We are a consumer brand that sells toys through chain stores and has them made under contract. Our infrared battle range needs a mini toy quadcopter drone that friends can fly against each other at home.

1. Volume is 200,000 a year. The aim is a factory cost of US$7 for the craft with its cell, without the handset.
2. Ready to fly, it fits a space of 140 x 140 x 45 mm and weighs no more than 40 g.
3. It hovers for 0.12 h (7 minutes) on one charge of a 3.7 V cell, at no more than 6.7 W.
4. It holds its height when the pilot lets go of the sticks.
5. It flies from our 2.4 GHz handset at 30 m. The rotors stop on command or when the signal is lost.
6. It sends hits forward and takes them at 2 m, in our game's code: 940 nm light at 38 kHz.
7. In a dim room the pilot can tell the front from the rear.
8. The user changes the cell without tools. Its plug fits our charger: keyed BT2.0 type, two solid pins at 2.0 mm pitch, held by friction. The cell is certified to EN 62133-2.
9. It survives a landing on its back at 10 g without the rotors touching the floor, and a thumb pressing on top with 25 N. The rotors must not reach a flat wall that the craft drifts into.
10. We sell team colours, so the coloured outside comes off by hand with nothing to disconnect. Rotors and their drives can be replaced without soldering.
11. Use is indoors and dry.
12. The maker is a toy moulder with small presses and hand assembly. No mould may have more than four side actions, and nobody solders on the final line. Populated boards come in from outside.

## Design

**What seven minutes allows**

Hover time sets the weight, so I start there. A 250 mAh cell of 7 x 18 x 25 mm weighs 7.2 g. I plan for 32 g in all, or 8 g of lift per rotor. Hover should take 1.8 A from the cell: 1.8 x 3.7 = 6.7 W, and 0.25 / 1.8 = 0.139 h. The brief's 0.12 h uses 0.216 Ah, so little is left for extra weight.

The structural cases are the landing on its back, 0.032 x 9.81 x 10 / 4 = 0.8 N on each corner, and the 25 N thumb.

**Rotor size and drive**

The rotors are 45 mm across on an 89 mm circle, which puts their axes 63 mm apart with 18 mm between discs. At equal efficiency, hover power rises as diameter falls. A 36 mm rotor needs 45/36 = 1.25 times the power, which cuts the time to 0.111 h and fails. A 55 mm rotor with the same gaps makes the craft about 142 mm wide. It also needs 0.41 x 55/45 = 0.50 mN·m in hover, the motor's whole rating.

Each rotor sits directly on a 7 x 15 mm coreless brushed motor. Hover takes 0.41 mN·m at 23,000 rpm, against 0.50 rated. At 32,000 rpm the rotor needs 0.41 x (32/23)² = 0.79 mN·m and the motor gives 0.78, so it tops out there. The motor's figures promise 17 g of lift at full throttle, but the square law gives 8 x (32/23)² = 15.5 g. I count on the lower one: 62 g in all, 1.9 times the weight.

Brushless motors would need four three-phase controllers, and gears would add pairs to make and align. The cost aim rules out both. The motor's own bronze bushes carry the shaft.

**Keeping the rotors off walls and floor**

Full rings round the rotors would fit the space. A ring 50 mm across with a 1.25 x 4 mm section weighs 0.9 g, against about 0.3 g for a fin at the corner. Four rings add 2.4 g and about 11 % to hover power, which leaves 0.125 h with the cell run flat. I choose corner fins, each ending in a swept crossbar.

The crossbars reach 60.9 mm from the centreline and the discs reach 54, so a flat wall stays 7 mm away until the guards bend. On its back the craft stands on crossbars at 38 mm. The hubs end at 28.4 and the canopy at 30.4.

**One frame, moulded in one piece**

Bolted-on arms would mean screws and alignment at four corners, on a hand line. Instead the tray, cell bay, arms, motor pods and guards are one PA6 moulding. Nylon suits guards that must bend and return.

The motor leads need a way along each arm. Coring four closed arms would take four slides, besides the three that the emitter holder and the bay's side slots need. That breaks the limit of four. So each channel is open below, drawn with the mould, and closed by a PA6 strip.

The arm is lowest from 28.4 mm out, 2.5 mm high and 4.7 wide with the channel in it. There the landing gives 0.8 x (79.4 - 28.4) = 41 N·mm on a section modulus of about 1.9 mm³, or 22 MPa. I expect about 23 MPa where the arm meets the tray. PA6 yields at about 80 MPa dry, and at about 40 once it has taken up moisture. Ribs inside the tray carry the arm's moment on to the walls of the bay.

If the craft stood on its pods alone, a thumb 7 mm ahead of the centre would load each front arm with 7.7 N. That is about 60 MPa where the arm is lowest, more than moist PA6 bears. So the belly has four feet, 0.5 mm clear of the floor. With the thumb there, the front arms give about 0.54 mm before the feet touch. Suppose that only the lowest stretch bends, from 28.4 to 32.9 mm out, with 2.9 mm⁴ and 3,000 MPa dry. Then each arm carries 0.54 x 3 x 3,000 x 2.9 / (15.2³ - 10.7³) = 6.2 N, or 49 MPa. Moist, at about 1,200 MPa, it is 20 MPa. A front arm meets the tray 23.7 mm out (a rear one 22.0), where the landing's 0.8 x (79.4 - 23.7) = 44.6 N·mm gives the 23 MPa above. The thumb's 6.2 x (43.6 - 23.7) = 123 N·mm gives about 64 MPa there, or 25 MPa moist. The four feet add 0.05 g.

Each pod has a drafted bore, so a plain press fit would grip at one end only. Three upright ribs, 6.8 mm across, crush on the 7.0 mm can along its length.

**A cell that slides out under the board**

A cell above the board would mean taking off the canopy for every change. I put it underneath, in a bay open to the rear. A lip 0.6 mm high stops it sliding out, and a foam pad under the board holds it down: 2.5 mm of foam in a 1.8 mm gap. To change the cell, the user draws the plug, lifts the rear end by 1.8° and pulls on a tab. The plug is also the power switch.

A lead torn loose can short the cell and start a fire, so the tab takes the pull. It is a strip of PET 10 mm wide that the cell's maker sticks on the pouch, behind the foam pad, and it stands 11 mm out of the bay. It is 0.05 mm thick, because the tilted cell passes under the bay's lintel with only 0.1 mm to spare. It is clear, so the red lights show through it.

The cell's centre lies 6 mm aft. That alone moves the centre of mass 7.2 x 6 / 32 = 1.4 mm, and the rear rotors carry about 4 % more than their share.

**Board, game and lights**

One FR4 board sits on two pegs and four screws above the cell. It carries the radio, the inertial sensor and a barometer under open-cell foam for height hold. A PET sheet keeps its solder joints off the pouch. The antenna is a 31 mm wire, a quarter wave at 2.4 GHz, under the canopy's spine.

Low-side transistors switch the motors. A 50 milliohm shunt reads 160 mV at the 3.2 A of a blocked rotor, and the firmware, still to come, must then cut the drive. Resistors hold the gates off during a reset.

The infrared emitter is glued into the nose. The receiver stands on the board behind a diffusing PC dome in the canopy, 1.35 mm clear of its flange, so no wire joins canopy and craft. Blue lights shine through the tray's front holes, and red ones sit under the tail.

**Leads without a soldering iron**

Motors and emitter arrive with plugs on. A motor plug, 2.8 x 1.2 mm, passes down the pod's slit, along the arm and up into the tray. The emitter's plug is of another series, so it can't go into a motor socket. The leads lie loose in their channels, as nothing along them moves.

**The coloured top**

The canopy is ABS, 0.9 mm thick, and takes its gloss from a polished cavity. Six barbs reach 0.4 mm into slots in the tray, and their sloping backs let it be pulled off. With the blades turned aside, it lifts clear.

**Order of assembly and service**

1. Press in the motors, lay the leads and press on the arm covers.
2. Glue in the emitter.
3. Set the finished board on its pegs, drive four screws and press in five plugs.
4. Glue the dome into the canopy and clip the canopy on.
5. Press on the propellers, matching their dots to those under the tray.
6. Slide in the cell and plug it in.

To change a motor, take out the cell, take off the propeller and canopy, and draw all five small plugs. Unscrew the board and lift it, as its edge lies close to the window that the motor's plug must pass. Push the cover's peg out from above, and draw the motor up by the 1.9 mm of its can that stands above the pod.

**Check against the brief**

- Volume and cost: not costed; parts, moulding and assembly at 200,000 a year have to be added up against US$7 before release. Brushed direct drive, the one-piece frame and clip and press joints serve the aim.
- Size: met, 122 x 122 x 38 mm in a space of 140 x 140 x 45.
- Mass: met, 32 g by addition, against 40.
- Hover: 0.139 h and 6.7 W by calculation, without the rotor hoops named below; to be tested, as the power has no margin. With the hoops it misses the brief until weight is saved.
- Height hold, 30 m radio range, rotor stop and 2 m infrared range: to be tested with the firmware, which isn't part of this design.
- Front and rear: blue and red lights; visibility to be tested.
- Cell: change without tools and charger plug met (keyed BT2.0 type for two solid pins at 2.0 mm pitch, held by friction); the certificate must come from the supplier.
- Landing on its back: to be tested. The guards should give about 7 mm, which keeps the hubs off the floor but leaves under 1 mm over the canopy.
- Thumb load: missed on the tail; elsewhere to be tested, in the arms too. By calculation the belly's feet reach the floor while the front arms are at 64 MPa dry or 25 MPa moist, against 80 and 40, with the thumb 7 mm ahead of the centre. Other places on the crown load the arms more and have still to be calculated. A thumb on the tail, behind the rear feet, still loads the rear arms. At 30 mm behind the centre each carries 25 x (30 - 12.5) / (30.8 - 12.5) / 2 = 12 N, or 12 x 15.2 / 1.9 = 96 MPa where the arm is lowest, more than PA6 bears dry or moist, and the lever is longer still at the tray. The rear arms must be deeper, with a section modulus of at least 12 x 15.2 / 40 = 4.6 mm³ where they are lowest. Their sizes, there and at the tray, are still to be worked out, and the tail is to be tested as well.
- Flat wall: 7 mm clear with the guards unbent. How far a drift bends them isn't known yet; it has to be calculated, then tested in a drifting contact.
- Team colours: met without the hoops, with nothing to disconnect; the pull-off force is to be tested. The canopy reaches under the front rotors, so its way up past the hoops has still to be found.
- Solderless repair: met for the propellers. The motors are plugged in, but drawing one out by its short rim is to be tested.
- Indoor use: met; there are no seals.
- Maker's limits: met for side actions and soldering, with three slides at most against four and no soldering on the final line. The frame's clamping force must still be compared with the maker's small presses.

**Weak spots still open**

- The fins are thin sideways. I estimate that they yield from about 1.6 N at the tip, and in a wall hit from about 1.5 m/s. If a drift can bend them by 7 mm, they must be thicker than their 1.25 mm.
- A chair leg can reach a rotor between two guards. So can a child's finger or face, which I don't accept: each rotor needs a hoop round its tips that still lets the canopy lift off. With the fins kept for a landing on its back, the rings I weighed above would add 3.6 g and take hover to 6.7 x 1.17 = 7.8 W and 0.139 / 1.17 = 0.119 h, both outside the brief, so a lighter hoop and savings elsewhere have to be worked out.
- Nothing stops a user from drawing the cell by its lead instead of its tab. I don't accept that either, given the fire risk: the lead's anchor on the cell must be specified with its maker to bear such a pull. The tab's hold on the pouch is to be tested.
- The emitter connector's sizes must be checked against its maker's drawing before tooling.

The model that follows doesn't have the hoops yet, nor rear arms that bear a thumb on the tail. I won't release it until both are in and it hovers within the brief with them.

design.py (build123d, millimetres) builds the pieces and their assembly, and ends with product, the parts list, where each made piece names the folder of its shop programs. Its other words: bodies: what moves as one, the first standing still; joins: how the copies of a body hold; joints: a tree, each at 0 in the pose drawn; after: joints that move first; holds_by: the pair that keeps a setting, or hand, or load; stops: copies that meet at the end of a range; cables: drawn only; order: each copy with the way it comes from, and how far; show: about six seconds of the product at work; comes_out: pulls right out; yearly: how many are made in a year; spec: the ratings, loads, sizes and flows of such a product; turn: leaves its place by turning; drives: what moves each axis; balances: it walks, flies, swims or balances. Part 1 of 2:

FILE: design.py
"""Mini battle quadcopter: four coreless motors in a one-piece frame under a clip-on canopy. Nose to -x, tail to +x."""
import functools
import math

from build123d import *


DRAFT = 1
LEAN = math.tan(math.radians(DRAFT))
LEAST_LEAN = math.tan(math.radians(0.6))  # where a thin wall leaves no room for more draft
SHUT_OFF = 3  # the draft where a mould's steel shuts on steel
SHUT_LEAN = math.tan(math.radians(SHUT_OFF))
PRESS, CRUSH, GLUE_PLAY = 0.09, 0.2, 0.06  # across a small press fit, the ribs of a motor's seat, and a glued seat
ON_FLOOR = (Align.CENTER, Align.CENTER, Align.MIN)

# Rotors: direction of the arm, angle at which the blades stand
MOTOR_R = 89 / 2
ROTORS = {"front left": (225, 129), "rear right": (45, 144), "front right": (135, 66), "rear left": (315, 45)}
CLOCKWISE, ANTICLOCKWISE = ("front left", "rear right"), ("front right", "rear left")
FRONT, REAR = ("front left", "front right"), ("rear left", "rear right")

# Motor 0715, from its rear cap
CAN_D, CAN_L, CAN_WALL, MOTOR_Z = 7, 15, 0.25, 6.5
SHAFT_D, SHAFT_OUT = 1, 5
TUBE_D, BUSH_D, BUSH_L, TUBE_Z = 2.6, 2.1, 1.4, 4.6
MAGNET_D, MAGNET_L, CAP_L = 5.1, 8.2, 1
COIL_D, COIL_WALL, COIL_Z, COIL_L = 6.1, 0.35, 3.2, 10.2

# Propeller, from the underside of its hub. Blade rows: radius, chord, angle, thickness
PROP_Z, HUB_H, HUB_D, NECK_H, NECK_D, BLADE_Z, BLADE_EDGE = 22.1, 6.3, 3.5, 2.7, 3.2, 4.1, 0.5
PROP_BORE, PROP_GRIP, PROP_VENT = SHAFT_D + 0.04, SHAFT_D - PRESS, 0.6  # round the shaft, and between three flats that it crushes
BLADE = [(0.9, 2.6, 32, 0.95), (3, 3.6, 30, 0.9), (6, 5.3, 26, 0.85), (9, 6.4, 22, 0.82), (12, 6.7, 19, 0.8), (15, 6.4, 16, 0.8),
         (18, 5.5, 14, 0.78), (20.3, 4.2, 13, 0.75), (21.8, 2.7, 12, 0.72), (22.5, 1.1, 12, 0.62)]
CAMBER = 0.04  # of the chord
# One raised dot marks the clockwise propellers and their arms, two the others
DOTS, DOT_D, DOT_H, DOT_PITCH = {-1: 1, 1: 2}, 0.9, 0.3, 1.5
BLADE_DOT_R, TRAY_DOT_AT = 6, {"front": (-10.5, 17.8), "rear": (5, 18.3)}

# Body: half of the plan, and the seam between tray and canopy at each corner
PLAN = [(-28.4, 3.5), (-13.7, 20.2), (8.5, 21.2), (20.1, 11.9)]
SEAM = [11.8, 14.5, 16.8, 16.8]
PLAN_Z, SKIRT = 14.5, 2.6
TRAY_WALL = 0.8

# Belly: corners (x, y, z) of one side of each faceted body
PAN = [(-22.5, 6, 9.2), (-7, 15.7, 11), (8.3, 16.5, 11.5), (19.8, 10.2, 11.5)]
PROW = [(-21, 4.2, 8), (-6.2, 13.2, 8), (-3, 13.2, 8), (-24.5, 5.2, 12.5), (-6.4, 15.7, 12.5), (-3, 15.7, 12.5)]
CHEEK = [(-6, 14.1, 6.3), (8.5, 16.4, 9.7), (12, 13, 10.52), (-6.6, 16.6, 14.5), (8.8, 17.2, 14.5), (12.8, 13.6, 14.5)]
KEEL = [(-20.5, 3.3, 5.1), (-5, 4.1, 3.6), (-20.7, 3.6, 10), (-4.9, 4.3, 10)]
NOSE_BOX = [(-22, 5.3, 3.7), (-18, 5.3, 3.7), (-22.8, 5.35, 4.8), (-22.95, 5.6, 12), (-17.8, 5.6, 12)]
BAY_Z, BAY_FRONT, BAY_REAR, BAY_HALF, BAY_TOP = 3.5, -7.3, 17, 10.1, 11.5
BAY = [(BAY_FRONT, BAY_HALF, BAY_Z), (13.8, BAY_HALF, BAY_Z), (BAY_REAR, BAY_HALF + 0.01, BAY_Z + 0.35), (19.8, BAY_HALF + 0.16, BAY_TOP),
       (BAY_FRONT - 0.2, BAY_HALF + 0.22, 14.5), (19.8, BAY_HALF + 0.22, 14.5)]
FLOOR_SLOT, SIDE_SLOT = (3.5, 8.3, 6.8, 2), (3.5, 5.5, 11.6, 1.4)  # x, y or z, length, width
LIGHT_HOLE, LIGHT_HOLE_D = (-16.8, 12.6), 3.2
VENT, VENT_D = (9, -14.2), 1.4
BELLY_FEET, BELLY_FOOT_D, BELLY_GAP = [(-20, 4), (12.5, 8.8)], 2.2, 0.5  # they reach the floor before a thumb on the crown overloads the arms; one on the tail still does

# Inside the tray: the bay's walls run on up as a box, with two rails and a lintel over the cell and a lip behind it
RIB_T, RIB_TOP, RAIL_Z, RAIL_W, RAIL_T, MOUTH_X, MOUTH_TOP = 0.9, 13.1, 11.9, 1.9, 0.9, 17.2, 12.2
LIP_X, LIP_H, LIP_HALF, LIP_LAND, LIP_ANGLE = 15.4, 0.6, 6, 0.4, 55

# Emitter holder: ring diameters and their front faces
EMITTER_Z, BARREL = 6.1, [(6.2, -24.4), (5.2, -25.9)]
LAMP_D, LAMP_L, FLANGE_D, FLANGE_L, LEAD_PITCH = 3, 5.2, 3.8, 1, 2.54
LAMP_WAY_D = 3.4  # behind the flange, it passes the lamp's plug

# Arm, along its radius: steps (from, to, top), the wire channel under it and the strip that closes that
ARM_W, ARM_Z, ARM_PARTING, ARM_BEVEL, ARM_ROOF = 4.7, 10.9, 12.6, 0.6, 0.8
ARM_ROOT, ARM_DIP, ARM_STEP = (17.5, 27.3, 14.8), (28.4, 32.9, 13.4), (32.9, 38.8, 14.3)
CHANNEL_W, CHANNEL_END, CHANNEL_START = 2.8, 39.4, {"front": 22.6, "rear": 19.2}
COVER_W, COVER_T = 3.3, 0.8
RING_R, RING_D, RING_H = 30.4, 3, 0.3
COVER_PEG_D, COVER_BEVEL = 1.2, 0.25
COVER_GATE, VESTIGE = (0.6, 0.5), 0.5  # its gate's width and depth, at the outer end, and how far what is left of that stands into the pod's window
# Root: the channel opens into the tray by a window that passes the motor's plug, and its walls run on as ribs to the bay
WINDOW_W, WINDOW_L, WINDOW_END, SILL_Z, ROOT_TOP = 3.1, 4, {"front": 23.5, "rear": 20.9}, 12.8, 14.2
ROOT_RIBS = {"front": [(2, 7, 22.1), (-2.15, 11, 19.4)], "rear": [(2.1, 11, 17.8), (-2.1, 14, 20.2)]}  # across, inner end, where it starts to rise

# Pod
POD_D, POD_TOP, POD_PARTING, POD_WAIST, FOOT_D, FOOT_IN = 8.8, 19.6, 9.6, 4.4, 5.4, 0.9
POD_BORE, POD_GRIP = CAN_D - 0.04, CAN_D - CRUSH  # at the foot of the can, and between three crush ribs
SLIT_W, DUCT_W, DUCT_Z, DUCT_BACK = 1.3, 2.8, 3.4, 40.2
POD_WINDOW_W, POD_WINDOW_Z = 1.7, 9.9  # from the slit into the channel; the motor's plug passes it on edge
SOLE_RING, SOLE_DEPTH = (3.8, 3), 0.15

# Guard: edges (radius, z) of its fin, the crease along it, and the crossbar
GUARD_UNDER = [(48, 6.5), (58.2, 8.7), (75.9, 22.9), (80.2, 31.6), (80.5, 37.1)]
GUARD_OVER = [(48, 18.6), (49.3, 18.6), (52, 12.4), (52.2, 11.3), (53.2, 11.3), (74.3, 24.7), (78.1, 31.9), (78.4, 37.1)]
GUARD_CREASE = [(47, 6.9), (56.5, 9.6), (74.8, 23.4), (77.6, 37.4), (81, 37.4)]
GUARD_T, GUARD_PIP = 1.25, (60.8, 16.7)
GUARD_FLANK = 12  # the fin's drafted flanks run that far under and over the crease, past both its edges
GUARD_ROOT_T = 2.1  # the fin thickens from its first knee to the pod, against a knock from the side
BAR_R, BAR_Z, BAR_HALF, BAR_SWEEP, BAR_W, BAR_H = 79.4, 37.3, 10.3, 20, 1.5, 1.5

# Latches: edge of the plan, place along it (0 to 1), width, height of the catch; at the rear the tray's wall is the loop
LATCHES = [(0, 0.35, 4.2, 13.6), (1, 0.73, 4.6, 17.6), (3, 0.155, 3.2, 15.7)]
LOOP_BAR, LOOP_SLOT, LATCH_PLAY = 1.1, 1.7, 0.1
BARB, BARB_H, BARB_DROP = 0.5, 1.2, 0.3  # its back slopes by that drop, so that it takes up play and can be pulled off

# Canopy rows: x, crown, half width of the spine, its fullness, deck beside the spine, deck at the edge
CANOPY = [(-29.5, 23.6, 5.8, 2.1, 14.9, 13), (-24, 28, 7.4, 2.1, 17.5, 15.4), (-19.5, 29.8, 8.4, 2.2, 19.4, 17), (-14, 30.4, 9, 2.3, 21, 18.2),
          (-7, 30, 9.2, 2.4, 22.1, 20), (0, 29.1, 9, 2.4, 22.3, 20.6), (7, 27.9, 8.4, 2.5, 21.6, 19.7), (14, 26.7, 7.2, 2.5, 20.2, 18.1),
          (20, 25.7, 6, 2.6, 18.6, 16.6), (25, 24.9, 5.3, 2.8, 17.2, 15.4), (30, 24.2, 4.8, 3, 16.2, 14.6), (34, 23.6, 4.4, 3.2, 15.6, 14.1),
          (37.4, 23, 3.9, 3.2, 15.3, 13.8), (39.2, 21.1, 3.1, 3, 15.1, 13.6), (39.9, 17.2, 2.2, 2.6, 15, 13.5)]
CANOPY_WALL = 0.9
CANOPY_FILLET = CANOPY_WALL / 2  # inside, where deck, skirt, face and beak meet
TAIL_HALF, TAIL_STEP, TAIL_Z = 5.5, 22.6, 18.4
TAIL_RINGS = [(24.4, 25), (27, 24.6), (29.6, 24.25)]  # x, crown there
FACE_X, BEAK, HOOD = -24, [(-29.5, 13.4), (-24, 17.6)], 0.4
EYE_Z, EYE_D, EYE_RING_D, DOME_NECK, DOME_WALL = 22, 5, 7.2, 1, 1.1
PANEL_EDGE = [(-17, 22.5), (-16.3, 17.4), (-15, 12.6), (-13, 9), (-10.7, 6.3), (-7.5, 4.3), (-3, 3.5), (2, 3.4), (7, 3.7), (12, 4.5), (16.5, 5.6), (20, 7.2), (23, 9.5)]
PANEL_DEPTH, PANEL_BEVEL = 0.55, 1.2
RIBS = [((-5, 5.7, 26.3), (3.1, 5.6, 25.4)), ((-4.2, 6.9, 24.6), (3.2, 6.8, 23.8)), ((-3.5, 8.3, 22.8), (3, 8.2, 22.3)), ((-2.9, 9.9, 21.7), (2.6, 9.8, 21.5))]
RIB_D = 1.2

# Flight board, with an ear over each light hole and a tongue through the rear wall, and what stands on it
BOARD = [(-18.9, 12.2), (-16.4, 14.7), (-14.3, 12.6), (-11.3, 15.6), (9, 15.6), (11.7, 12.9), (15.8, 12.9), (17.1, 11.4), (17.1, 4.8), (18.3, 3.6), (22.3, 3.6)]
BOARD_Z, BOARD_T, FILM_T, FILM = 13.3, 0.8, 0.2, (23, 17)
SCREWS_AT, SCREW_D, SCREW_L, SCREW_HOLE, PILOT_D, POST_D = [(-2.8, 11.4), (15, 10.9)], 1.4, 4, 1.6, 1.1, 2.9
PEG_AT, PEG_D, PEG_HOLE = (8.3, 10.7), 1.2, 1.4
SOCKETS = {"front left": (-8.6, -12.7, 270), "rear right": (3.9, 12.7, 90), "front right": (-8.6, 12.7, 270), "rear left": (3.9, -12.7, 90)}
SOCKET, SOCKET_OFF, PIN_PITCH, PLUG, PLUG_GRIP = (4.2, 4.3, 1.4), -0.15, 1.2, (2.8, 3.7, 1.2), 0.03  # JST ACH: BM02B-ACHSS and ACHR-02V-S, pressed in from above
# The emitter's plug is of another series, which no motor's socket takes: JST SUR, BM02B-SURS-TF and 02SUR-32S, pressed in from above
EMITTER_SOCKET_AT, EMITTER_SOCKET, EMITTER_SOCKET_OFF = (-15.2, 7.1, 90), (3.8, 2, 2.7), 0.1
EMITTER_PLUG, EMITTER_PLUG_Z, EMITTER_PITCH, EMITTER_WIRE_D = (3, 1.4, 3), 0.7, 0.8, 0.4
POWER_X, POWER_SOCKET, POWER_PITCH = BOARD[-1][0], (6.5, 6.4, 3.2), 2  # the battery socket, from its mouth
POWER_LEGS = {"pins": (-7.3, POWER_PITCH / 2, 0.8, 1), "anchors": (-3.5, 2.2, 0.6, 0.8)}  # x from the mouth, y, diameter, hole
POWER_NOSE, POWER_HEAD = (4.5, 5, 2), (7, 7, 3.2)  # its plug, held by the friction of its contacts alone
TAIL_LIGHT = (21.1, 1.7)  # under the board's tongue, outside the rear wall
RECEIVER_AT, RECEIVER_FACE, RECEIVER_HOLE = -16.3, -18.5, 0.9  # its lens stays 1.35 behind the dome's flange
ANTENNA_AT, ANTENNA_D, ANTENNA_HOLE = (-13, -6.6), 0.6, 0.8
BAROMETER_AT, FOAM = (6.4, 5.8), (5, 5, 3)
CELL, CELL_X, CELL_EDGE = (25, 18, 7), BAY_FRONT + TRAY_WALL, 1  # 17.5 to 18.4 wide and 6.7 to 7.2 thick go in
CELL_HEAD, CELL_TILT = (3, 15.5, 4.4), 1.8  # its taped end, and the angle by which that is lifted to clear the lip
PAD, PAD_X = (10, 12, 2.5), 4  # the cell squeezes it by 28 %, the thinnest cell by 16 %
TAB, TAB_X = (22, 10, 0.05), PAD_X + PAD[0] / 2 + 0.3  # a thicker one would catch on the lintel when the cell is tilted
WIRE_D, LEAD_D, SLEEVE_D, BEND_R = 0.6, 1, 2.4, 1.8
LOOP_AT, LOOP_R, LOOP_RISE = (30.3, 5), 7.3, 1.7  # the battery lead's loop, and its rise in a radian; plugged in

BOARD_TOP = BOARD_Z + BOARD_T
BAY_FLOOR = BAY_Z + TRAY_WALL
POWER_Z = BOARD_TOP + POWER_SOCKET[2] / 2
PILOT_L = SCREW_L - BOARD_T + 0.55
SPIN = {name: -1 if name in CLOCKWISE else 1 for name in ROTORS}


def both(half):
    """A closed outline from its half on +y."""
    return [*half, *((x, -y) for x, y in reversed(half))]


def pair(x, y, *z):
    return [(x, y, *z), (x, -y, *z)]


def faceted(corners, wall=0):
    """The flat-sided body through these corners and their mirror images, or the room inside its wall."""
    with BuildPart() as body:
        ConvexPolyhedron([p for corner in corners for p in pair(*corner)])
        if wall:
            for plane in [Plane(face).offset(-wall) for face in body.faces()]:
                split(bisect_by=plane, keep=Keep.BOTTOM)
    return body.part


def slab(profile, half):
    """A side profile (x, z), that far to each side."""
    with BuildPart() as body:
        with BuildSketch(Plane.XZ):
            Polygon(*profile, align=None)
        extrude(amount=half, both=True)
    return body.part


def block(x0, x1, half, z0, z1, draft=0):
    """A block about y = 0, given at z0, that narrows toward z1."""
    less = math.tan(math.radians(draft)) * abs(z1 - z0)
    return faceted([(x0, half, z0), (x1, half, z0), (x0 + less, half - less, z1), (x1 - less, half - less, z1)])


def ribbed_bore(bore, grip):
    """A hole with three flats, which the pin crushes."""
    with BuildSketch() as hole:
        Circle(bore / 2)
        RegularPolygon(grip / 2, 3, major_radius=False, mode=Mode.INTERSECT)
    return hole.sketch


def arm_places(names=ROTORS):
    return [Rot(0, 0, ROTORS[name][0]) for name in names]


def screw_spots():
    return [spot for at in SCREWS_AT for spot in pair(*at)]


def latch_places():
    """Each latch: its place on the edge with +x pointing out, its width and the height of its catch."""
    outline = both(PLAN)
    for edge, share, width, catch in LATCHES:
        (x0, y0), (x1, y1) = outline[edge:edge + 2]
        out = math.degrees(math.atan2(y1 - y0, x1 - x0)) + 90
        for side in (1, -1):
            yield Location((x0 + share * (x1 - x0), side * (y0 + share * (y1 - y0)), 0), (0, 0, side * out)), width, catch


def seam_line():
    return [(-60, SEAM[0]), *((x, z) for (x, _), z in zip(PLAN, SEAM))]


def above_seam():
    return slab([*seam_line(), (60, SEAM[-1]), (60, 60), (-60, 60)], 60)


# Frame

def on_skirt(x, y, z):
    """A corner of the plan at that height: the tray's skirt widens upward by its draft."""
    grown = 1 + (z - PLAN_Z) * LEAN / PLAN[2][1]
    return x * grown, y * grown, z


def pan_corners():
    return [*PAN, *(on_skirt(x, y, z) for (x, y), seam in zip(PLAN, SEAM) for z in (seam - SKIRT, 22))]


@functools.cache
def tray_room():
    with BuildPart() as room:
        for corners in (pan_corners(), PROW, CHEEK, KEEL, NOSE_BOX):
            add(faceted(corners, TRAY_WALL))
        add(bay_room())
    return room.part


def mouth_x(z):
    """Where the bay's room meets its mouth: the face leans back from the floor to the lintel."""
    return MOUTH_X + (z - BAY_FLOOR) * SHUT_LEAN


def bay_room():
    rows = [(z, (z - BAY_FLOOR) * LEAN) for z in (BAY_FLOOR, PLAN_Z)]
    return faceted([(x, BAY_HALF - TRAY_WALL + more, z) for z, more in rows for x in (CELL_X - more, mouth_x(z) + 0.05)])


def bay_mouth():
    rows = [(z, (z - BAY_Z + 0.5) * LEAST_LEAN) for z in (BAY_Z - 0.5, MOUTH_TOP)]
    return faceted([(x, BAY_HALF - TRAY_WALL + 0.15 - less, z) for z, less in rows for x in (mouth_x(z), MOUTH_X + 7 - (z - BAY_Z) * SHUT_LEAN)])


def slot_edges(z):
    """Half the length, and the inner and the outer y, of the way from a floor slot up to its rail; it leans on its three open sides."""
    _, y, length, width = FLOOR_SLOT
    rise = z - BAY_Z
    return length / 2 - rise * SHUT_LEAN, y + 0.04 - width / 2 + rise * SHUT_LEAN, y + 0.04 + width / 2 - rise * LEAST_LEAN


def side_slots():
    x, z, length, width = SIDE_SLOT
    return [Pos(x, side * (BAY_HALF - 1 + 35), z) * Solid.make_box(length, 70, width, Plane((-length / 2, -35, -width / 2))) for side in (1, -1)]


def barrel_bore():
    with BuildPart() as bore:
        with BuildSketch(Plane.YZ.offset(BARREL[-1][1])):
            with Locations((0, EMITTER_Z)):
                Circle((FLANGE_D + GLUE_PLAY) / 2)
        extrude(amount=FLANGE_L)
        with BuildSketch(Plane.YZ.offset(BARREL[-1][1])):
            with Locations((0, EMITTER_Z)):
                Circle(LAMP_WAY_D / 2)
        extrude(amount=4.4)
    return bore.part


def arm_bar(start, end, top, ramp_to=None):
    """A length of the arm: drafted both ways from the parting, its upper edges bevelled; it may ramp down to (radius, top)."""
    half = ARM_W / 2
    section = lambda r, z: [(r, half - (ARM_PARTING - ARM_Z) * LEAN, ARM_Z), (r, half, ARM_PARTING),
                            (r, half - (z - ARM_BEVEL - ARM_PARTING) * LEAN, z - ARM_BEVEL), (r, half - ARM_BEVEL, z)]
    return faceted([*section(start, top), *section(end, top), *(section(*ramp_to) if ramp_to else [])])


def guard():
    with BuildPart() as fin:
        for k, (r, z) in enumerate(GUARD_CREASE):
            half = (GUARD_T if k else GUARD_ROOT_T) / 2
            with BuildSketch(Plane.YZ.offset(r)):
                side = [(half - GUARD_FLANK * LEAN, z - GUARD_FLANK), (half, z), (half - 0.08, z + 0.05), (half - 0.08 - GUARD_FLANK * LEAN, z + GUARD_FLANK)]
                Polygon(*side, *((-t, h) for t, h in reversed(side)), align=None)
        loft(ruled=True)
        add(slab([*GUARD_UNDER, *reversed(GUARD_OVER)], 2), mode=Mode.INTERSECT)
        with Locations((GUARD_PIP[0], 0, GUARD_PIP[1] - 1.2)):
            Cylinder(0.5, 1.5, align=ON_FLOOR)
    with BuildPart() as bar:
        with BuildSketch(Plane.XY.offset(BAR_Z - BAR_H / 2)):
            with Locations(*(Location((BAR_R, 0), side * (90 + BAR_SWEEP)) for side in (1, -1))):
                with Locations((BAR_HALF / 2 - BAR_W / 4, 0)):
                    SlotOverall(BAR_HALF + BAR_W / 2, BAR_W)
        extrude(amount=BAR_H)
        fillet(bar.faces().sort_by(Axis.Z)[-1].edges(), 0.3)
        add(fin.part)
    return bar.part


@functools.cache
def pod_room():
    """The hollow foot, the drafted bore with its lead-in, and the slit that takes the leads."""
    foot, r = MOTOR_R - FOOT_IN, POD_BORE / 2
    low, mouth = (r + (z - MOTOR_Z) * LEAST_LEAN for z in (POD_WAIST + 0.3, POD_TOP - 0.5))
    with BuildPart() as room:
        with BuildSketch(Plane.XY.offset(TRAY_WALL)):
            with Locations((foot + 0.15, 0)):
                Circle(FOOT_D / 2 - 0.55)
        with BuildSketch(Plane.XY.offset(POD_WAIST + 0.3)):
            with Locations((MOTOR_R, 0)):
                Circle(low)
        loft()
        with BuildSketch(Plane.XZ):
            with Locations((MOTOR_R, 0)):
                Polygon((0, POD_WAIST + 0.3), (low, POD_WAIST + 0.3), (mouth, POD_TOP - 0.5), (mouth + 0.3, POD_TOP + 0.1), (0, POD_TOP + 0.1), align=None)
        revolve(axis=Axis((MOTOR_R, 0, 0), (0, 0, 1)))
        stop = faceted([(2.3, 0.35, MOTOR_Z), (5, 0.35, MOTOR_Z), (2.18, 0.47, 0), (5, 0.47, 0)])  # the motor stops on these
        crush = faceted([(POD_GRIP / 2, 0.3, MOTOR_Z - 0.5), (POD_GRIP / 2, 0.05, POD_TOP - 1.5), (4, 0.9, MOTOR_Z - 0.5), (4, 0.6, POD_TOP)])  # these grip it
        add([Pos(MOTOR_R, 0) * Rot(0, 0, turn) * rib for turn in (0, 115, -115) for rib in (stop, crush)], mode=Mode.SUBTRACT)
        add(block(DUCT_BACK - 0.15, 42, SLIT_W / 2 + 0.15, POD_TOP + 1, DUCT_Z + 0.9, 0.55))
        add(block(CHANNEL_END - 0.25, 42, POD_WINDOW_W / 2, POD_TOP + 1, POD_WINDOW_Z, 0.55))
    return room.part


@functools.cache
def arm():
    """Arm, pod and guard, along +x."""
    foot, r = MOTOR_R - FOOT_IN, POD_D / 2
    waist = r - (POD_PARTING - POD_WAIST) * LEAN
    with BuildPart() as body:
        with BuildSketch():
            with Locations((foot, 0)):
                Circle(FOOT_D / 2)
        with BuildSketch(Plane.XY.offset(POD_WAIST)):
            with Locations((MOTOR_R, 0)):
                Circle(waist)
        loft()
        fillet(body.edges().sort_by(Axis.Z)[0], 0.5)
        with BuildSketch():
            with Locations((foot, 0)):
                Circle(SOLE_RING[0] / 2)
                Circle(SOLE_RING[1] / 2, mode=Mode.SUBTRACT)
        extrude(amount=SOLE_DEPTH, mode=Mode.SUBTRACT)
        with BuildSketch(Plane.XZ):
            with Locations((MOTOR_R, 0)):
                Polygon((0, POD_WAIST), (waist, POD_WAIST), (r, POD_PARTING), (r - (POD_TOP - POD_PARTING) * LEAST_LEAN, POD_TOP), (0, POD_TOP), align=None)
        revolve(axis=Axis((MOTOR_R, 0, 0), (0, 0, 1)))
        add(arm_bar(*ARM_ROOT, ramp_to=(ARM_DIP[0], ARM_DIP[2])))
        add(arm_bar(ARM_ROOT[1], 42, ARM_DIP[2]))
        add(arm_bar(ARM_STEP[0], 42, ARM_STEP[2]))
        with Locations((RING_R, 0, ARM_DIP[2])):
            Cylinder(RING_D / 2, RING_H, align=ON_FLOOR)
        half = ARM_W / 2 - ARM_BEVEL - 0.05  # lips of the slit, with their gussets
        add(block(DUCT_BACK - 0.1, 42.5, half, ARM_DIP[2], POD_TOP - 0.3, DRAFT))
        add(faceted([(ARM_STEP[1], half - 0.05, ARM_STEP[2] - 0.1), (40.5, half - 0.05, ARM_STEP[2] - 0.1), (40.5, half - 0.1, 16)]))
        add(faceted([(CHANNEL_END, DUCT_W / 2, ARM_Z + 0.5), (42.5, DUCT_W / 2, ARM_Z + 0.5), (CHANNEL_END + 0.14, DUCT_W / 2 - 0.14, DUCT_Z + 0.7),
                     (CHANNEL_END + 0.8, DUCT_W / 2 - 0.15, DUCT_Z), (42.5, DUCT_W / 2 - 0.15, DUCT_Z)]))
        add(guard())
        add(pod_room(), mode=Mode.SUBTRACT)
    return body.part


@functools.cache
def channel(end):
    """The way for the motor's leads under a front or rear arm, with the rebate for its cover."""
    start, seat = CHANNEL_START[end], ARM_Z + COVER_T
    roofs = [top - ARM_ROOF for _, _, top in (ARM_ROOT, ARM_DIP, ARM_STEP)]
    mouth = ARM_Z - 0.6
    outer = lambda z: (CHANNEL_END - (z - mouth) * SHUT_LEAN, z)  # this end leans, as it opens into the pod's window
    with BuildPart() as way:
        add(slab([(start, seat), outer(seat), outer(roofs[2]), (ARM_STEP[0] + ARM_ROOF, roofs[2]), (ARM_STEP[0] + ARM_ROOF, roofs[1]),
                  (ARM_DIP[0] - 0.4, roofs[1]), (ARM_ROOT[1] - 0.4, roofs[0]), (start, roofs[0])], CHANNEL_W / 2))
        add(block(start, start + WINDOW_L, WINDOW_W / 2, seat, roofs[0]))
        add(slab([(start, mouth), outer(mouth), outer(seat), (start, seat)], COVER_W / 2))
        with BuildSketch(Plane((RING_R, 0, roofs[1]))):
            Circle((COVER_PEG_D - PRESS) / 2)
        extrude(amount=ARM_ROOF + RING_H)
    return way.part


def channels():
    return [place * channel(end) for end, names in (("front", FRONT), ("rear", REAR)) for place in arm_places(names)]


def windows():
    """Where the channels open into the tray; at the front, over a sloping sill"""
    half, front, rear = WINDOW_W / 2, CHANNEL_START["front"], CHANNEL_START["rear"]
    over_sill = slab([(front - 1.2, BOARD_Z), (front, SILL_Z), (WINDOW_END["front"], SILL_Z), (WINDOW_END["front"], 15.5), (front - 1.2, 15.5)], half)
    shapes = {FRONT: over_sill + block(front - 1, WINDOW_END["front"], ARM_W / 2 + 0.1, ROOT_TOP, 15.5), REAR: block(rear, WINDOW_END["rear"], half, SILL_Z, 15.5)}
    return [place * shape for names, shape in shapes.items() for place in arm_places(names)]


def root_ribs(end):
    """What carries a right arm's moment on from the tray's wall: two ribs that duck under the board, and a sill between them."""
    start, window = CHANNEL_START[end], WINDOW_END[end]
    with BuildPart() as root:
        for t, inner, rise in ROOT_RIBS[end]:
            half = abs(t) - WINDOW_W / 2
            with Locations((0, t)):
                add(block(inner, window + 1, half + 0.09, 8, RIB_TOP, DRAFT))
                add(faceted([(rise, half, RIB_TOP), (window + 1, half, RIB_TOP), (min(rise + 3, window - 0.2), half, ROOT_TOP), (window + 1, half, ROOT_TOP)]))
        add(block(start - (1.6 if end == "front" else RIB_T), start + 1, ARM_W / 2 - 0.2, 10, RIB_TOP))
        add(block(window, window + 4, ARM_W / 2 + 0.1, 10, ARM_ROOT[2] + 0.1, DRAFT))
    return arm_places([f"{end} right"])[0] * root.part


def tray_fittings():
    """All that stands inside the tray."""
    inner, run = BAY_HALF - TRAY_WALL, LIP_H / math.tan(math.radians(LIP_ANGLE))
    rail, rail_edge, _ = slot_edges(RAIL_Z)
    with BuildPart() as fittings:
        add([root_ribs("front"), root_ribs("rear")])
        with Locations((*LIGHT_HOLE, 9)):  # a collar makes up for the hole, and carries the board's ear
            Cone(LIGHT_HOLE_D / 2 + RIB_T + 0.08, LIGHT_HOLE_D / 2 + RIB_T, BOARD_Z - 9, align=ON_FLOOR)
        mirror(about=Plane.XZ)
        add(block(BAY_FRONT - 0.3, MOUTH_X + 1, BAY_HALF + 0.3, BAY_Z, RIB_TOP, 0.6))
        add(block(MOUTH_X, PLAN[-1][0], PLAN[-1][1], MOUTH_TOP - 0.5, BOARD_Z))  # the lintel
        for spots, d in ((screw_spots(), POST_D), (pair(*PEG_AT), 2.2)):
            with Locations(*((*spot, BOARD_Z - 6) for spot in spots)):
                Cone(d / 2 + 6 * LEAN, d / 2, 6, align=ON_FLOOR)
        with Locations(*pair(*PEG_AT, BOARD_Z)):
            Cylinder(PEG_D / 2, BOARD_T + 0.1, align=ON_FLOOR)
        with Locations(*pair(*PEG_AT, BOARD_TOP + 0.1)):
            Cone(PEG_D / 2, PEG_D / 2 - 0.3, 0.4, align=ON_FLOOR)
        add(bay_room(), mode=Mode.SUBTRACT)
        with Locations(*pair(FLOOR_SLOT[0], inner + 0.15)):  # each rail on its pilaster
            add(faceted([(way * (slot_edges(z)[0] - 0.05), half, z) for z, half in ((BAY_Z, 0.45), (RAIL_Z + 0.1, 0.36)) for way in (1, -1)]))
        with Locations(*pair(FLOOR_SLOT[0], rail_edge + 0.05 + RAIL_W / 2)):
            add(block(0.1 - rail, rail - 0.1, RAIL_W / 2, RAIL_Z, RAIL_Z + RAIL_T))
        add(slab([(LIP_X, BAY_Z), (LIP_X, BAY_FLOOR), (LIP_X + run, BAY_FLOOR + LIP_H), (LIP_X + run + LIP_LAND, BAY_FLOOR + LIP_H),
                  (MOUTH_X - 0.1, BAY_FLOOR), (MOUTH_X - 0.1, BAY_Z)], LIP_HALF))
    return fittings.part


def dot_spots():
    """On the pan's underside, beside each arm."""
    pan = faceted(pan_corners())
    for name in ROTORS:
        x, y = TRAY_DOT_AT[name.split()[0]]
        for k in range(DOTS[SPIN[name]]):
            plumb = Axis((x + k * DOT_PITCH, y if name.endswith("right") else -y, 0), (0, 0, 1))
            yield min((at for at, _ in pan.find_intersection_points(plumb)), key=lambda at: at.Z) - Vector(0, 0, DOT_H)


def latch_loop(width, catch):
    """It stands on the tray's wall, with a lead-in for the barb."""
    top = catch + LOOP_BAR
    return faceted([*((x, width / 2, z) for x in (-TRAY_WALL + 0.03, -0.08) for z in (catch - 2, top - 0.4)), (-TRAY_WALL + 0.35, width / 2 - 0.3, top), (-0.08, width / 2 - 0.3, top)])


def latch_slots():
    """The way up to each catch. It widens downward, as the steel in it shuts on the core."""
    return [place * block(-TRAY_WALL - LATCH_PLAY, 0.3, LOOP_SLOT / 2, catch, 8, -SHUT_OFF) for place, _, catch in latch_places()]


def floor_holes():
    rows = [(z, *slot_edges(z)) for z in (BAY_Z - 0.5, RAIL_Z)]
    with BuildPart() as holes:
        ConvexPolyhedron([(FLOOR_SLOT[0] + x, y, z) for z, half, *sides in rows for x in (half, -half) for y in sides])  # the steel that forms the rails comes up through these
        mirror(about=Plane.XZ)
        with Locations(*pair(*LIGHT_HOLE, 8)):
            Cone(LIGHT_HOLE_D / 2 + 0.03, LIGHT_HOLE_D / 2 - 0.03, BOARD_Z - 8, align=ON_FLOOR)
        with Locations((*VENT, 8)):
            Cylinder(VENT_D / 2, 3.2, align=ON_FLOOR)
    return holes.part


def pilot_holes():
    with BuildPart() as holes:
        with Locations(*((*spot, BOARD_Z) for spot in screw_spots())):
            Cylinder(PILOT_D / 2, PILOT_L, align=(Align.CENTER, Align.CENTER, Align.MAX))
            Cone(PILOT_D / 2, PILOT_D / 2 + 0.3, 0.3, align=(Align.CENTER, Align.CENTER, Align.MAX))
    return holes.part


@functools.cache
def make_frame():
    with BuildPart() as frame:
        add([faceted(corners) for corners in (pan_corners(), PROW, CHEEK, KEEL, NOSE_BOX, BAY)])
        for d, x in BARREL:
            with BuildSketch(Plane.YZ.offset(x)):
                with Locations((0, EMITTER_Z)):
                    Circle(d / 2)
                    Rectangle(2, 3.5, align=(Align.CENTER, Align.MIN))
            extrude(amount=NOSE_BOX[0][0] + 0.3 - x)
        with Locations(*pair(*SCREWS_AT[-1], BOARD_Z - PILOT_L - 0.65)):  # the rear screws' bosses run on down the bay's walls
            Cone(POST_D / 2 - 0.1, POST_D / 2, 3.5, align=ON_FLOOR)
        with Locations(*(spot for at in BELLY_FEET for spot in pair(*at, BELLY_GAP))):
            Cone(BELLY_FOOT_D / 2 - 3.5 * LEAN, BELLY_FOOT_D / 2, 3.5, align=ON_FLOOR)
        with Locations(*dot_spots()):
            Cylinder(DOT_D / 2, DOT_H + 0.6, align=ON_FLOOR)
        add([above_seam(), bay_mouth(), *side_slots(), barrel_bore(), plug_notch()], mode=Mode.SUBTRACT)
        add([place * arm() for place in arm_places()])
        add(tray_room() - tray_fittings(), mode=Mode.SUBTRACT)
        add([place * latch_loop(width, catch) for place, width, catch in latch_places() if place.position.X < PLAN[2][0]])
        add([*channels(), *windows(), *latch_slots(), floor_holes(), pilot_holes()], mode=Mode.SUBTRACT)
    return frame.part


def plug_notch():
    return block(18, 22, BOARD[-1][1] + 0.5, SEAM[-1] + 1, BOARD_Z, SHUT_OFF)


def cover(end):
    """The strip under an arm, with its origin under its peg."""
    start, stop = CHANNEL_START[end] + 0.1 - RING_R, CHANNEL_END - 0.15 - RING_R
    with BuildPart() as strip:
        with Locations((start, 0)):
            Box(stop - start, COVER_W - 0.1, COVER_T, align=(Align.MIN, Align.CENTER, Align.MIN))
        chamfer(strip.edges().filter_by(Axis.X).group_by(Axis.Z)[0], COVER_BEVEL)
        Cylinder(COVER_PEG_D / 2, ARM_DIP[2] - ARM_Z + 0.15, align=ON_FLOOR)
        chamfer(strip.edges().sort_by(Axis.Z)[-1], 0.2)
    return strip.part


def make_front_arm_cover():
    return cover("front")


def make_rear_arm_cover():
    return cover("rear")


# Canopy

def even_rows(count=36):
    """The canopy's rows at even steps along its crown, each with the crown's slope there."""
    steps = [math.dist(a[:2], b[:2]) for a, b in zip(CANOPY, CANOPY[1:])]
    rates = [[(v - u) / h for u, v in zip(a, b)] for a, b, h in zip(CANOPY, CANOPY[1:], steps)]
    slopes = [rates[0], *([(p * hb + q * ha) / (ha + hb) for p, q in zip(a, b)] for a, b, ha, hb in zip(rates, rates[1:], steps, steps[1:])), rates[-1]]

    def row(s, k=0):
        while k < len(steps) - 1 and s > steps[k]:
            s, k = s - steps[k], k + 1
        t, h = s / steps[k], steps[k]
        return [(1 + 2 * t) * (1 - t) ** 2 * a + t * (1 - t) ** 2 * h * p + t * t * (3 - 2 * t) * b + t * t * (t - 1) * h * q
                for a, b, p, q in zip(CANOPY[k], CANOPY[k + 1], slopes[k], slopes[k + 1])]

    spots = [sum(steps) * i / (count - 1) for i in range(count)]
    return [(*row(s), math.atan2(row(s + 0.1)[1] - row(s)[1], row(s + 0.1)[0] - row(s)[0])) for s in spots]


@functools.cache
def skin(depth, to=45):
    """All that lies under the canopy's top, or that far under it: spine, fillet and deck in one loft."""
    steps, wide, sections = [0, 2.5, 5, 7.5, 10, 12, 14.3, 18.3, 26], 24, []
    for x, crown, half, full, deck, edge, slope in (row for row in even_rows() if row[0] < to):
        side = [Vector(u * half, deck + (crown - deck) * (1 - u ** full)) for u in (0, 0.3, 0.56, 0.76, 0.92)] + [Vector(half + 0.8, deck + 0.25)]
        side += [Vector(y, deck - (deck - edge) * ((y - half) / (PLAN[2][1] - half)) ** 1.3) for y in (half + 3, half + 7, wide)]
        line = [Vector(-p.X, p.Y) for p in side[:0:-1]] + side
        ways = [(line[min(i + 1, len(line) - 1)] - line[max(i - 1, 0)]).normalized() for i in range(len(line))]
        line = [p + Vector(way.Y, -way.X) * depth * math.cos(slope) for p, way in zip(line, ways)]
        line[0], line[-1] = Vector(-wide, line[0].Y), Vector(wide, line[-1].Y)
        with BuildSketch(Plane.YZ.offset(x + depth * math.sin(slope))) as section:
            with BuildLine():
                add(Edge.make_spline(line, parameters=[-s for s in steps[:0:-1]] + steps))
                Polyline(line[0], (-wide, 8), (wide, 8), line[-1])
            make_face()
        sections.append(section.sketch)
    with BuildPart() as body:
        loft(sections)
    return body.part


def canopy_plan(inset):
    """The drafted skirt all round, less what lies before the face and over the beak."""
    (x0, z0), (x1, z1) = BEAK
    drop = inset * math.hypot(x1 - x0, z1 - z0) / (x1 - x0)
    with BuildPart() as body:
        with BuildSketch(Plane.XY.offset(9)):
            Polygon(*both([*PLAN, (PLAN[-1][0], TAIL_HALF), (42, TAIL_HALF)])[::-1], align=None)
            offset(amount=(PLAN_Z - 9) * LEAN - inset, kind=Kind.INTERSECTION)
        extrude(amount=24, taper=DRAFT)
        hood = [(FACE_X + 0.08 + inset, EYE_Z + 0.6), (FACE_X - HOOD + inset, EYE_Z + 0.6)] if not inset else []
        add(slab([(x0, z0 - drop), (x1 + inset, z1 - drop + inset * (z1 - z0) / (x1 - x0)), *hood, (FACE_X + (0.3 + inset if inset else 0.3 - HOOD), 35), (x0, 35)], 15), mode=Mode.SUBTRACT)
    return body.part


def panels(wall):
    """What the sunken side panels take off the cowl, or off the room under that wall: a bevel from a brow above the skin to a foot below it."""
    brow, foot = [], []
    for k, (x, y) in enumerate(PANEL_EDGE):
        at, normal = max(skin(0).find_intersection_points(Axis((x, y, 0), (0, 0, 1))), key=lambda hit: hit[0].Z)
        along = Vector(*PANEL_EDGE[min(k + 1, len(PANEL_EDGE) - 1)]) - Vector(*PANEL_EDGE[max(k - 1, 0)])
        across = normal.cross(along).normalized()
        brow.append(at - across * PANEL_BEVEL + normal * (PANEL_DEPTH / 2 - wall))
        foot.append(at + across * PANEL_BEVEL + normal * (-1.5 * PANEL_DEPTH - wall))
    outlines = []
    for edge in ([Vector(p.X, p.Y, 12) for p in foot], foot, brow, [Vector(p.X, p.Y, 34) for p in brow]):
        with BuildLine() as outline:
            add(Edge.make_spline(edge, parameters=list(range(len(edge)))))
            Polyline(edge[-1], (25, 23.5, edge[-1].Z), edge[0])
        outlines.append(outline.wire())
    with BuildPart() as cutter:
        add(Solid.make_loft(outlines, ruled=True))
        mirror(about=Plane.XZ)
        add(skin(PANEL_DEPTH + wall, to=30), mode=Mode.SUBTRACT)
    return cutter.part


def eye():
    """The hole for the dome and the ring round it."""
    with BuildPart() as hole:
        with BuildSketch(Plane.XZ):
            r, ring = EYE_D / 2, EYE_RING_D / 2
            with Locations((FACE_X, EYE_Z)):
                Polygon((-1, 0), (1.2, 0), (1.2, r), (0, r), (0, r + 0.3), (0.35, ring - 0.4), (0.35, ring - 0.1), (-1, ring + 0.1), align=None)
        revolve(axis=Axis((0, 0, EYE_Z), (1, 0, 0)))
    return hole.part


def latch_recesses(wall=0):
    """The skirt steps back round each loop."""
    return [place * block(-TRAY_WALL - LATCH_PLAY - wall - (26 - catch) * LEAN, 2, width / 2 + 0.4 + wall, 26, 8, DRAFT) for place, width, catch in latch_places()]


def tongues():
    """The wall behind each loop runs on down to carry a barb."""
    face, back, out = -TRAY_WALL - LATCH_PLAY, -TRAY_WALL - LATCH_PLAY - CANOPY_WALL, []
    for place, width, catch in latch_places():
        foot = catch - BARB_H - 0.1
        with BuildPart() as body:
            add(slab([(face - 0.2, foot), (face, foot + 0.2), (face, catch), (face - 2 * LEAN, catch + 2), (back - 2 * LEAN, catch + 2), (back, catch), (back, foot)], width / 2 - 0.2))
            add(slab([(face - 0.2, catch + 0.2), (face + BARB, catch - BARB_DROP), (face + BARB, catch - BARB_DROP - 0.1), (face - 0.2, foot)], LOOP_SLOT / 2 - 0.15))
        out.append(place * body.part)
    return out


def arm_notches():
    return [place * block(20, 26, ARM_W / 2 + 0.15, 9, ARM_ROOT[2] + 0.15) for place in arm_places(FRONT)]


def below_canopy():
    return slab([*seam_line(), (TAIL_STEP, SEAM[-1]), (TAIL_STEP + 0.1, TAIL_Z), (60, TAIL_Z), (60, -10), (-60, -10)], 60)


@functools.cache
def canopy_outside():
    with BuildPart() as beads:
        for ends in RIBS:
            for side in (1, -1):
                a, b = (Vector(x, side * y, z) for x, y, z in ends)
                with BuildSketch(Plane((a + b) / 2, x_dir=b - a, z_dir=(b - a).cross(Vector(0, -side, -1)))):
                    SlotOverall((b - a).length + RIB_D, RIB_D)
                    split(bisect_by=Plane.XZ, keep=Keep.BOTTOM)
                revolve(axis=Axis(a, b - a))
        with Locations(*(Location((x, 0, crown - 2.97), (0, 90, 0)) for x, crown in TAIL_RINGS)):
            Torus(2.7, 0.65)
    with BuildPart() as body:
        add(skin(0))
        add(canopy_plan(0), mode=Mode.INTERSECT)
        add(panels(0), mode=Mode.SUBTRACT)
        add(beads.part)
        add(latch_recesses(), mode=Mode.SUBTRACT)
    return body.part


def sharp_edges(body):
    """The edges at which a body's faces fall away from each other by more than 35 degrees."""
    for edge in body.edges():
        at = edge @ 0.5
        a, b = (face.normal_at(at) for face in body.faces() if edge in face.edges())
        if a.get_angle(b) > 35 and not body.is_inside(at + (a - b) * 0.03):
            yield edge


@functools.cache
def canopy_room():
    with BuildPart() as room:
        add(skin(CANOPY_WALL))
        add(canopy_plan(CANOPY_WALL), mode=Mode.INTERSECT)
        add(panels(CANOPY_WALL), mode=Mode.SUBTRACT)
        add(latch_recesses(CANOPY_WALL), mode=Mode.SUBTRACT)
        corners = ShapeList(edge for edge in sharp_edges(room.part) if edge.center().Z > 10)
        before_rear_wall = corners.filter_by_position(Axis.X, PLAN[0][0], PLAN[-1][0] - 3)
        rear_tongue_roots = [corners.sort_by_distance((place * Pos(-2, 0, catch + 2)).position)[0] for place, _, catch in list(latch_places())[-2:]]
        fillet([*before_rear_wall, *rear_tongue_roots], CANOPY_FILLET)
    return room.part


@functools.cache
def make_canopy():
    with BuildPart() as canopy:
        add(canopy_outside())
        add(below_canopy(), mode=Mode.SUBTRACT)
        add(canopy_room(), mode=Mode.SUBTRACT)
        add([eye(), *arm_notches()], mode=Mode.SUBTRACT)
        add(tongues())
    return canopy.part


def make_receiver_dome():
    """Along +z from the face of its flange, which bears inside the canopy."""
    r = (EYE_D - GLUE_PLAY) / 2
    with BuildPart() as dome:
        with BuildSketch(Plane.XZ):
            with BuildLine():
                CenterArc((0, DOME_NECK), r, 0, 90)
                Line((0, DOME_NECK + r), (0, DOME_NECK + r - DOME_WALL))
                CenterArc((0, DOME_NECK), r - DOME_WALL, 0, 90)
                Polyline((r - DOME_WALL, DOME_NECK), (r - DOME_WALL + 0.05, -DOME_WALL), (r + 0.4, -DOME_WALL), (r + 0.4, 0), (r, 0), (r, DOME_NECK))  # flange
            make_face()
        revolve(axis=Axis.Z)
    return dome.part


# Propellers

def blade_section(chord, angle, thick, hand):
    """Trailing edge, middle and leading edge of the camber line, and half the thickness at each."""
    c, s = math.cos(math.radians(angle)), math.sin(math.radians(angle))
    return [(hand * u * chord * c, BLADE_Z + u * chord * s + rise, t / 2) for u, rise, t in ((-0.5, 0, BLADE_EDGE), (0, CAMBER * chord, thick), (0.5, 0, BLADE_EDGE))]


def propeller(hand):
    """hand: 1 lifts when it turns anticlockwise, -1 when clockwise."""
    with BuildPart() as blade:
        for r, *row in BLADE:
            line = blade_section(*row, hand)
            upper, lower = ([(y, z + way * t) for y, z, t in line] for way in (1, -1))
            with BuildSketch(Plane.YZ.offset(r)):
                with BuildLine():
                    ThreePointArc(*upper)
                    Line(upper[2], lower[2])
                    ThreePointArc(*lower[::-1])
                    Line(lower[0], upper[0])
                make_face()
        loft()
        with Locations(*((BLADE_DOT_R + k * DOT_PITCH, 0, BLADE_Z + 0.2) for k in range(DOTS[hand]))):
            Cylinder(DOT_D / 2, 0.5 + DOT_H, align=ON_FLOOR)
    with BuildPart() as prop:
        with BuildSketch(Plane.XZ) as hub:
            Polygon((0, 0), (NECK_D / 2 - NECK_H * LEAN, 0), (NECK_D / 2, NECK_H), (HUB_D / 2, NECK_H + 0.1), (HUB_D / 2, HUB_H), (0, HUB_H), align=None)
            fillet(hub.vertices().group_by(Axis.Y)[-1].sort_by(Axis.X)[-1], 0.4)
        revolve(axis=Axis.Z)
        with PolarLocations(0, 2):
            add(blade.part)
        with BuildSketch():
            add(ribbed_bore(PROP_BORE, PROP_GRIP))
        extrude(amount=MOTOR_Z + CAN_L + SHAFT_OUT - PROP_Z, mode=Mode.SUBTRACT)  # the shaft's end stops on the shoulder
        Cylinder(PROP_VENT / 2, HUB_H, align=ON_FLOOR, mode=Mode.SUBTRACT)
        Cone(PROP_BORE / 2 + 0.3, PROP_VENT / 2, 0.5, align=ON_FLOOR, mode=Mode.SUBTRACT)
    return prop.part


def make_propeller_a():
    return propeller(-1)


def make_propeller_b():
    return propeller(1)


# Motor

def turned(*profile):
    with BuildPart() as body:
        with BuildSketch(Plane.XZ):
            Polygon(*profile, align=None)
        revolve(axis=Axis.Z)
    return body.part


def sleeve(bore, d, z, length):
    return turned((bore / 2, z), (d / 2, z), (d / 2, z + length), (bore / 2, z + length))


def make_motor_can():
    with BuildPart() as can:
        Cylinder(CAN_D / 2, CAN_L, align=ON_FLOOR)
        fillet(can.edges().sort_by(Axis.Z)[-1], 0.45)
        Cylinder(CAN_D / 2 - CAN_WALL, CAN_L - 0.4, align=ON_FLOOR, mode=Mode.SUBTRACT)
        with Locations((0, 0, TUBE_Z)):
            Cylinder(TUBE_D / 2, CAN_L - TUBE_Z, align=ON_FLOOR)
        Cylinder(BUSH_D / 2, CAN_L, align=ON_FLOOR, mode=Mode.SUBTRACT)
        with Locations(*pair(0, 2.2, CAN_L)):
            Cylinder(0.4, 1, mode=Mode.SUBTRACT)
    return can.part


def make_motor_magnet():
    return sleeve(TUBE_D, MAGNET_D, TUBE_Z, MAGNET_L)


def make_motor_bush():
    return sleeve(SHAFT_D + 0.04, BUSH_D, 0, BUSH_L)


def make_motor_cap():
    with BuildPart() as cap:
        add(turned((0, 0), (CAN_D / 2 - CAN_WALL, 0), (CAN_D / 2 - CAN_WALL, CAP_L), (1.2, CAP_L), (1.2, 0.6), (0, 0.6)))
        with PolarLocations(2.5, 2):  # brushes on their posts
            with Locations((0, 0, CAP_L)):
                Box(0.7, 2.2, 1.6, align=ON_FLOOR)
            with Locations((-1.3, 1, CAP_L + 0.7)):
                Box(3, 0.12, 0.7, align=ON_FLOOR)
    return cap.part


def make_motor_shaft():
    with BuildPart() as shaft:
        with Locations((0, 0, 0.65)):
            Cylinder(SHAFT_D / 2, CAN_L + SHAFT_OUT - 0.65, align=ON_FLOOR)
        chamfer(shaft.edges().filter_by(GeomType.CIRCLE), 0.15)
    return shaft.part

def make_motor_winding():
    """The cup winding on its disc, with the commutator under it."""
    r, inner, disc = COIL_D / 2, COIL_D / 2 - COIL_WALL, TUBE_Z - 0.3
    return turned((SHAFT_D / 2, 1.3), (0.9, 1.3), (0.9, COIL_Z + 0.3), (inner, COIL_Z + 0.3), (inner, COIL_Z), (r, COIL_Z), (r, COIL_Z + COIL_L),
                  (inner, COIL_Z + COIL_L), (inner, disc), (SHAFT_D / 2, disc))


# Electrics

def socket_places():
    return {name: Location((x, y, BOARD_TOP), (0, 0, turn)) for name, (x, y, turn) in SOCKETS.items()}


def emitter_socket_place():
    x, y, turn = EMITTER_SOCKET_AT
    return Location((x, y, BOARD_TOP), (0, 0, turn)) * Pos(0, EMITTER_SOCKET_OFF)


def make_flight_board():
    with BuildPart() as board:
        with BuildSketch():
            Polygon(*both(BOARD)[::-1], align=None)
            holes = [(screw_spots(), SCREW_HOLE), (pair(*PEG_AT), PEG_HOLE), ([ANTENNA_AT], ANTENNA_HOLE), ([(RECEIVER_AT, k * LEAD_PITCH) for k in (-1, 0, 1)], RECEIVER_HOLE),
                     *((pair(POWER_X + x, y), hole) for x, y, _, hole in POWER_LEGS.values())]
            for places, d in holes:
                with Locations(*places):
                    Circle(d / 2, mode=Mode.SUBTRACT)
        extrude(amount=BOARD_T)
    return board.part


def make_insulating_sheet():
    with BuildPart() as sheet:
        with BuildSketch():
            RectangleRounded(*FILM, 1)
        extrude(amount=FILM_T)
    return sheet.part


def foam_pad(length, width, thick):
    with BuildPart() as pad:
        with BuildSketch():
            RectangleRounded(length, width, 0.5)
        extrude(amount=thick)
    return pad.part


def make_barometer_foam():  # open cells, stuck by its rim, so that the sensor's port breathes
    return foam_pad(*FOAM)


def make_cell_pad():
    return foam_pad(*PAD)


def make_board_screw():
    with BuildPart() as screw:
        add(turned((0, -SCREW_L), (0.15, -SCREW_L), (SCREW_D / 2, -2.9), (SCREW_D / 2, 0), (1.33, 0), (1.33, 0.67), (0.95, 1.16), (0, 1.16)))
        with Locations((0, 0, 1.16)):
            Box(1.4, 0.35, 1.2, mode=Mode.SUBTRACT)
            Box(0.35, 1.4, 1.2, mode=Mode.SUBTRACT)
    return screw.part


def plug_body(play=0):
    """What a small plug fills in its socket, with the rib that keys it. Its leads leave toward -y."""
    with BuildPart() as body:
        with Locations((0, SOCKET_OFF - SOCKET[1] / 2, SOCKET[2] - PLUG[2])):
            Box(PLUG[0] + play, PLUG[1] + play, PLUG[2], align=(Align.CENTER, Align.MIN, Align.MIN))
            Box(0.5 + play, PLUG[1] + 0.3 + play, PLUG[2], align=(Align.CENTER, Align.MIN, Align.MIN))
    return body.part


def blades(tight=0):
    """The socket's two upright contacts, which the plug grips."""
    with BuildPart() as contacts:
        with Locations((0, 0.3, 0.1)), GridLocations(PIN_PITCH, 0, 2, 1):
            Box(0.3 + tight, 1.4 + tight, SOCKET[2] - 0.35, align=ON_FLOOR)
    return contacts.part


def make_small_socket():
    with BuildPart() as socket:
        with Locations((0, SOCKET_OFF)):
            Box(*SOCKET, align=ON_FLOOR)
        add(plug_body(0.04), mode=Mode.SUBTRACT)
        add(blades(PLUG_GRIP))
    return socket.part


def make_small_plug():
    with BuildPart() as plug:
        add(plug_body())
        add(blades(), mode=Mode.SUBTRACT)
    return plug.part


def emitter_plug_body(play=0):
    """What the emitter's plug fills in its socket: two bevelled edges key it. Its leads leave upward."""
    width, thick, height = EMITTER_PLUG
    with BuildPart() as body:
        with Locations((0, 0, EMITTER_PLUG_Z)):
            Box(width + play, thick + play, height, align=ON_FLOOR)
        chamfer(body.edges().filter_by(Axis.Z).group_by(Axis.Y)[-1], 0.4)
    return body.part


def emitter_pins(tight=0):
    """The socket's two contacts, which the plug grips."""
    with BuildPart() as contacts:
        with Locations((0, 0, EMITTER_PLUG_Z)), GridLocations(EMITTER_PITCH, 0, 2, 1):
            Box(0.2 + tight, 0.5 + tight, 1.5, align=ON_FLOOR)
    return contacts.part


def make_emitter_socket():
    with BuildPart() as socket:
        Box(*EMITTER_SOCKET, align=ON_FLOOR)
        add(emitter_plug_body(0.04), mode=Mode.SUBTRACT)
        add(emitter_pins(PLUG_GRIP))
    return socket.part


def make_emitter_plug():
    with BuildPart() as plug:
        add(emitter_plug_body())
        add(emitter_pins(), mode=Mode.SUBTRACT)
    return plug.part


def power_nose(tight=0):
    """What the battery plug fills in its socket: two bevelled edges key it."""
    depth, width, height = POWER_NOSE
    with BuildPart() as nose:
        Box(depth, width + tight, height + tight, align=(Align.MAX, Align.CENTER, Align.CENTER))
        chamfer(nose.edges().filter_by(Axis.X).group_by(Axis.Z)[-1], 0.6)
    return nose.part


def make_battery_plug():
    """From the socket's mouth, with its head toward +x, ribbed for finger and thumb."""
    with BuildPart() as plug:
        Box(*POWER_HEAD, align=(Align.MIN, Align.CENTER, Align.CENTER))
        with Locations((POWER_HEAD[0] * 0.6, 0)), GridLocations(2, POWER_HEAD[1], 3, 2):
            Cylinder(0.4, POWER_HEAD[2])
        add(power_nose())
    return plug.part


def make_battery_socket():
    """Its mouth at x = 0, facing +x. Its legs are soldered in the board's holes and end there, so that nothing points at the cell."""
    with BuildPart() as socket:
        Box(*POWER_SOCKET, align=(Align.MAX, Align.CENTER, Align.MIN))
        with Locations((0, 0, POWER_SOCKET[2] / 2)):
            add(power_nose(-PLUG_GRIP), mode=Mode.SUBTRACT)
        for x, y, d, _ in POWER_LEGS.values():
            with Locations(*pair(x, y, 0.05 - BOARD_T)):
                Cylinder(d / 2, BOARD_T + 0.3, align=ON_FLOOR)
        x, y, d, _ = POWER_LEGS["pins"]
        with Locations(*pair(x - d / 2, y, 0.3)):
            Box(1.5, d, POWER_SOCKET[2] / 2, align=(Align.MIN, Align.CENTER, Align.MIN))
    return socket.part


def make_cell():
    """The pouch, and its thinner end, where tape holds the protection board and anchors the lead."""
    with BuildPart() as cell:
        Box(CELL[0] - CELL_HEAD[0], *CELL[1:], align=(Align.MIN, Align.CENTER, Align.MIN))
        fillet(cell.edges(), CELL_EDGE)
        with Locations((CELL[0], 0, CELL[2] / 2)):
            Box(CELL_HEAD[0] + CELL_EDGE, *CELL_HEAD[1:], align=(Align.MAX, Align.CENTER, Align.CENTER))
        fillet(cell.faces().sort_by(Axis.X)[-1].edges(), CELL_EDGE / 2)
    return cell.part


def make_cell_tab():
    """Stuck on the pouch behind the pad; its free end stands out of the bay."""
    with BuildPart() as tab:
        Box(*TAB, align=(Align.MIN, Align.CENTER, Align.MIN))
    return tab.part


def make_emitter():
    """Along +z from the back of its flange."""
    r = LAMP_D / 2
    with BuildPart() as lamp:
        Cylinder(FLANGE_D / 2, FLANGE_L, align=ON_FLOOR)
        Cylinder(r, LAMP_L, align=ON_FLOOR)
        fillet(lamp.edges().sort_by(Axis.Z)[-1], r - 0.3)
        with Locations(*pair(0, LEAD_PITCH / 2)):
            Box(0.5, 0.5, 4, align=(Align.CENTER, Align.CENTER, Align.MAX))
    return lamp.part


def make_receiver():
    """From the board's top at its middle leg. The legs are straight, with stand-offs that seat on the board and put the lens behind the dome."""
    face, z = RECEIVER_FACE - RECEIVER_AT, EYE_Z - BOARD_TOP
    with BuildPart() as receiver:
        with Locations((face, 0, z - 4.3)):
            Box(2.8, 5, 6.95, align=(Align.MIN, Align.CENTER, Align.MIN))
        with Locations((face, 0, z)):
            Sphere(2)
        with GridLocations(0, LEAD_PITCH, 1, 3):
            Box(0.4, 1.2, 1, align=ON_FLOOR)
            with Locations((0, 0, -2)):
                Box(0.4, 0.5, z - 1, align=ON_FLOOR)
    return receiver.part
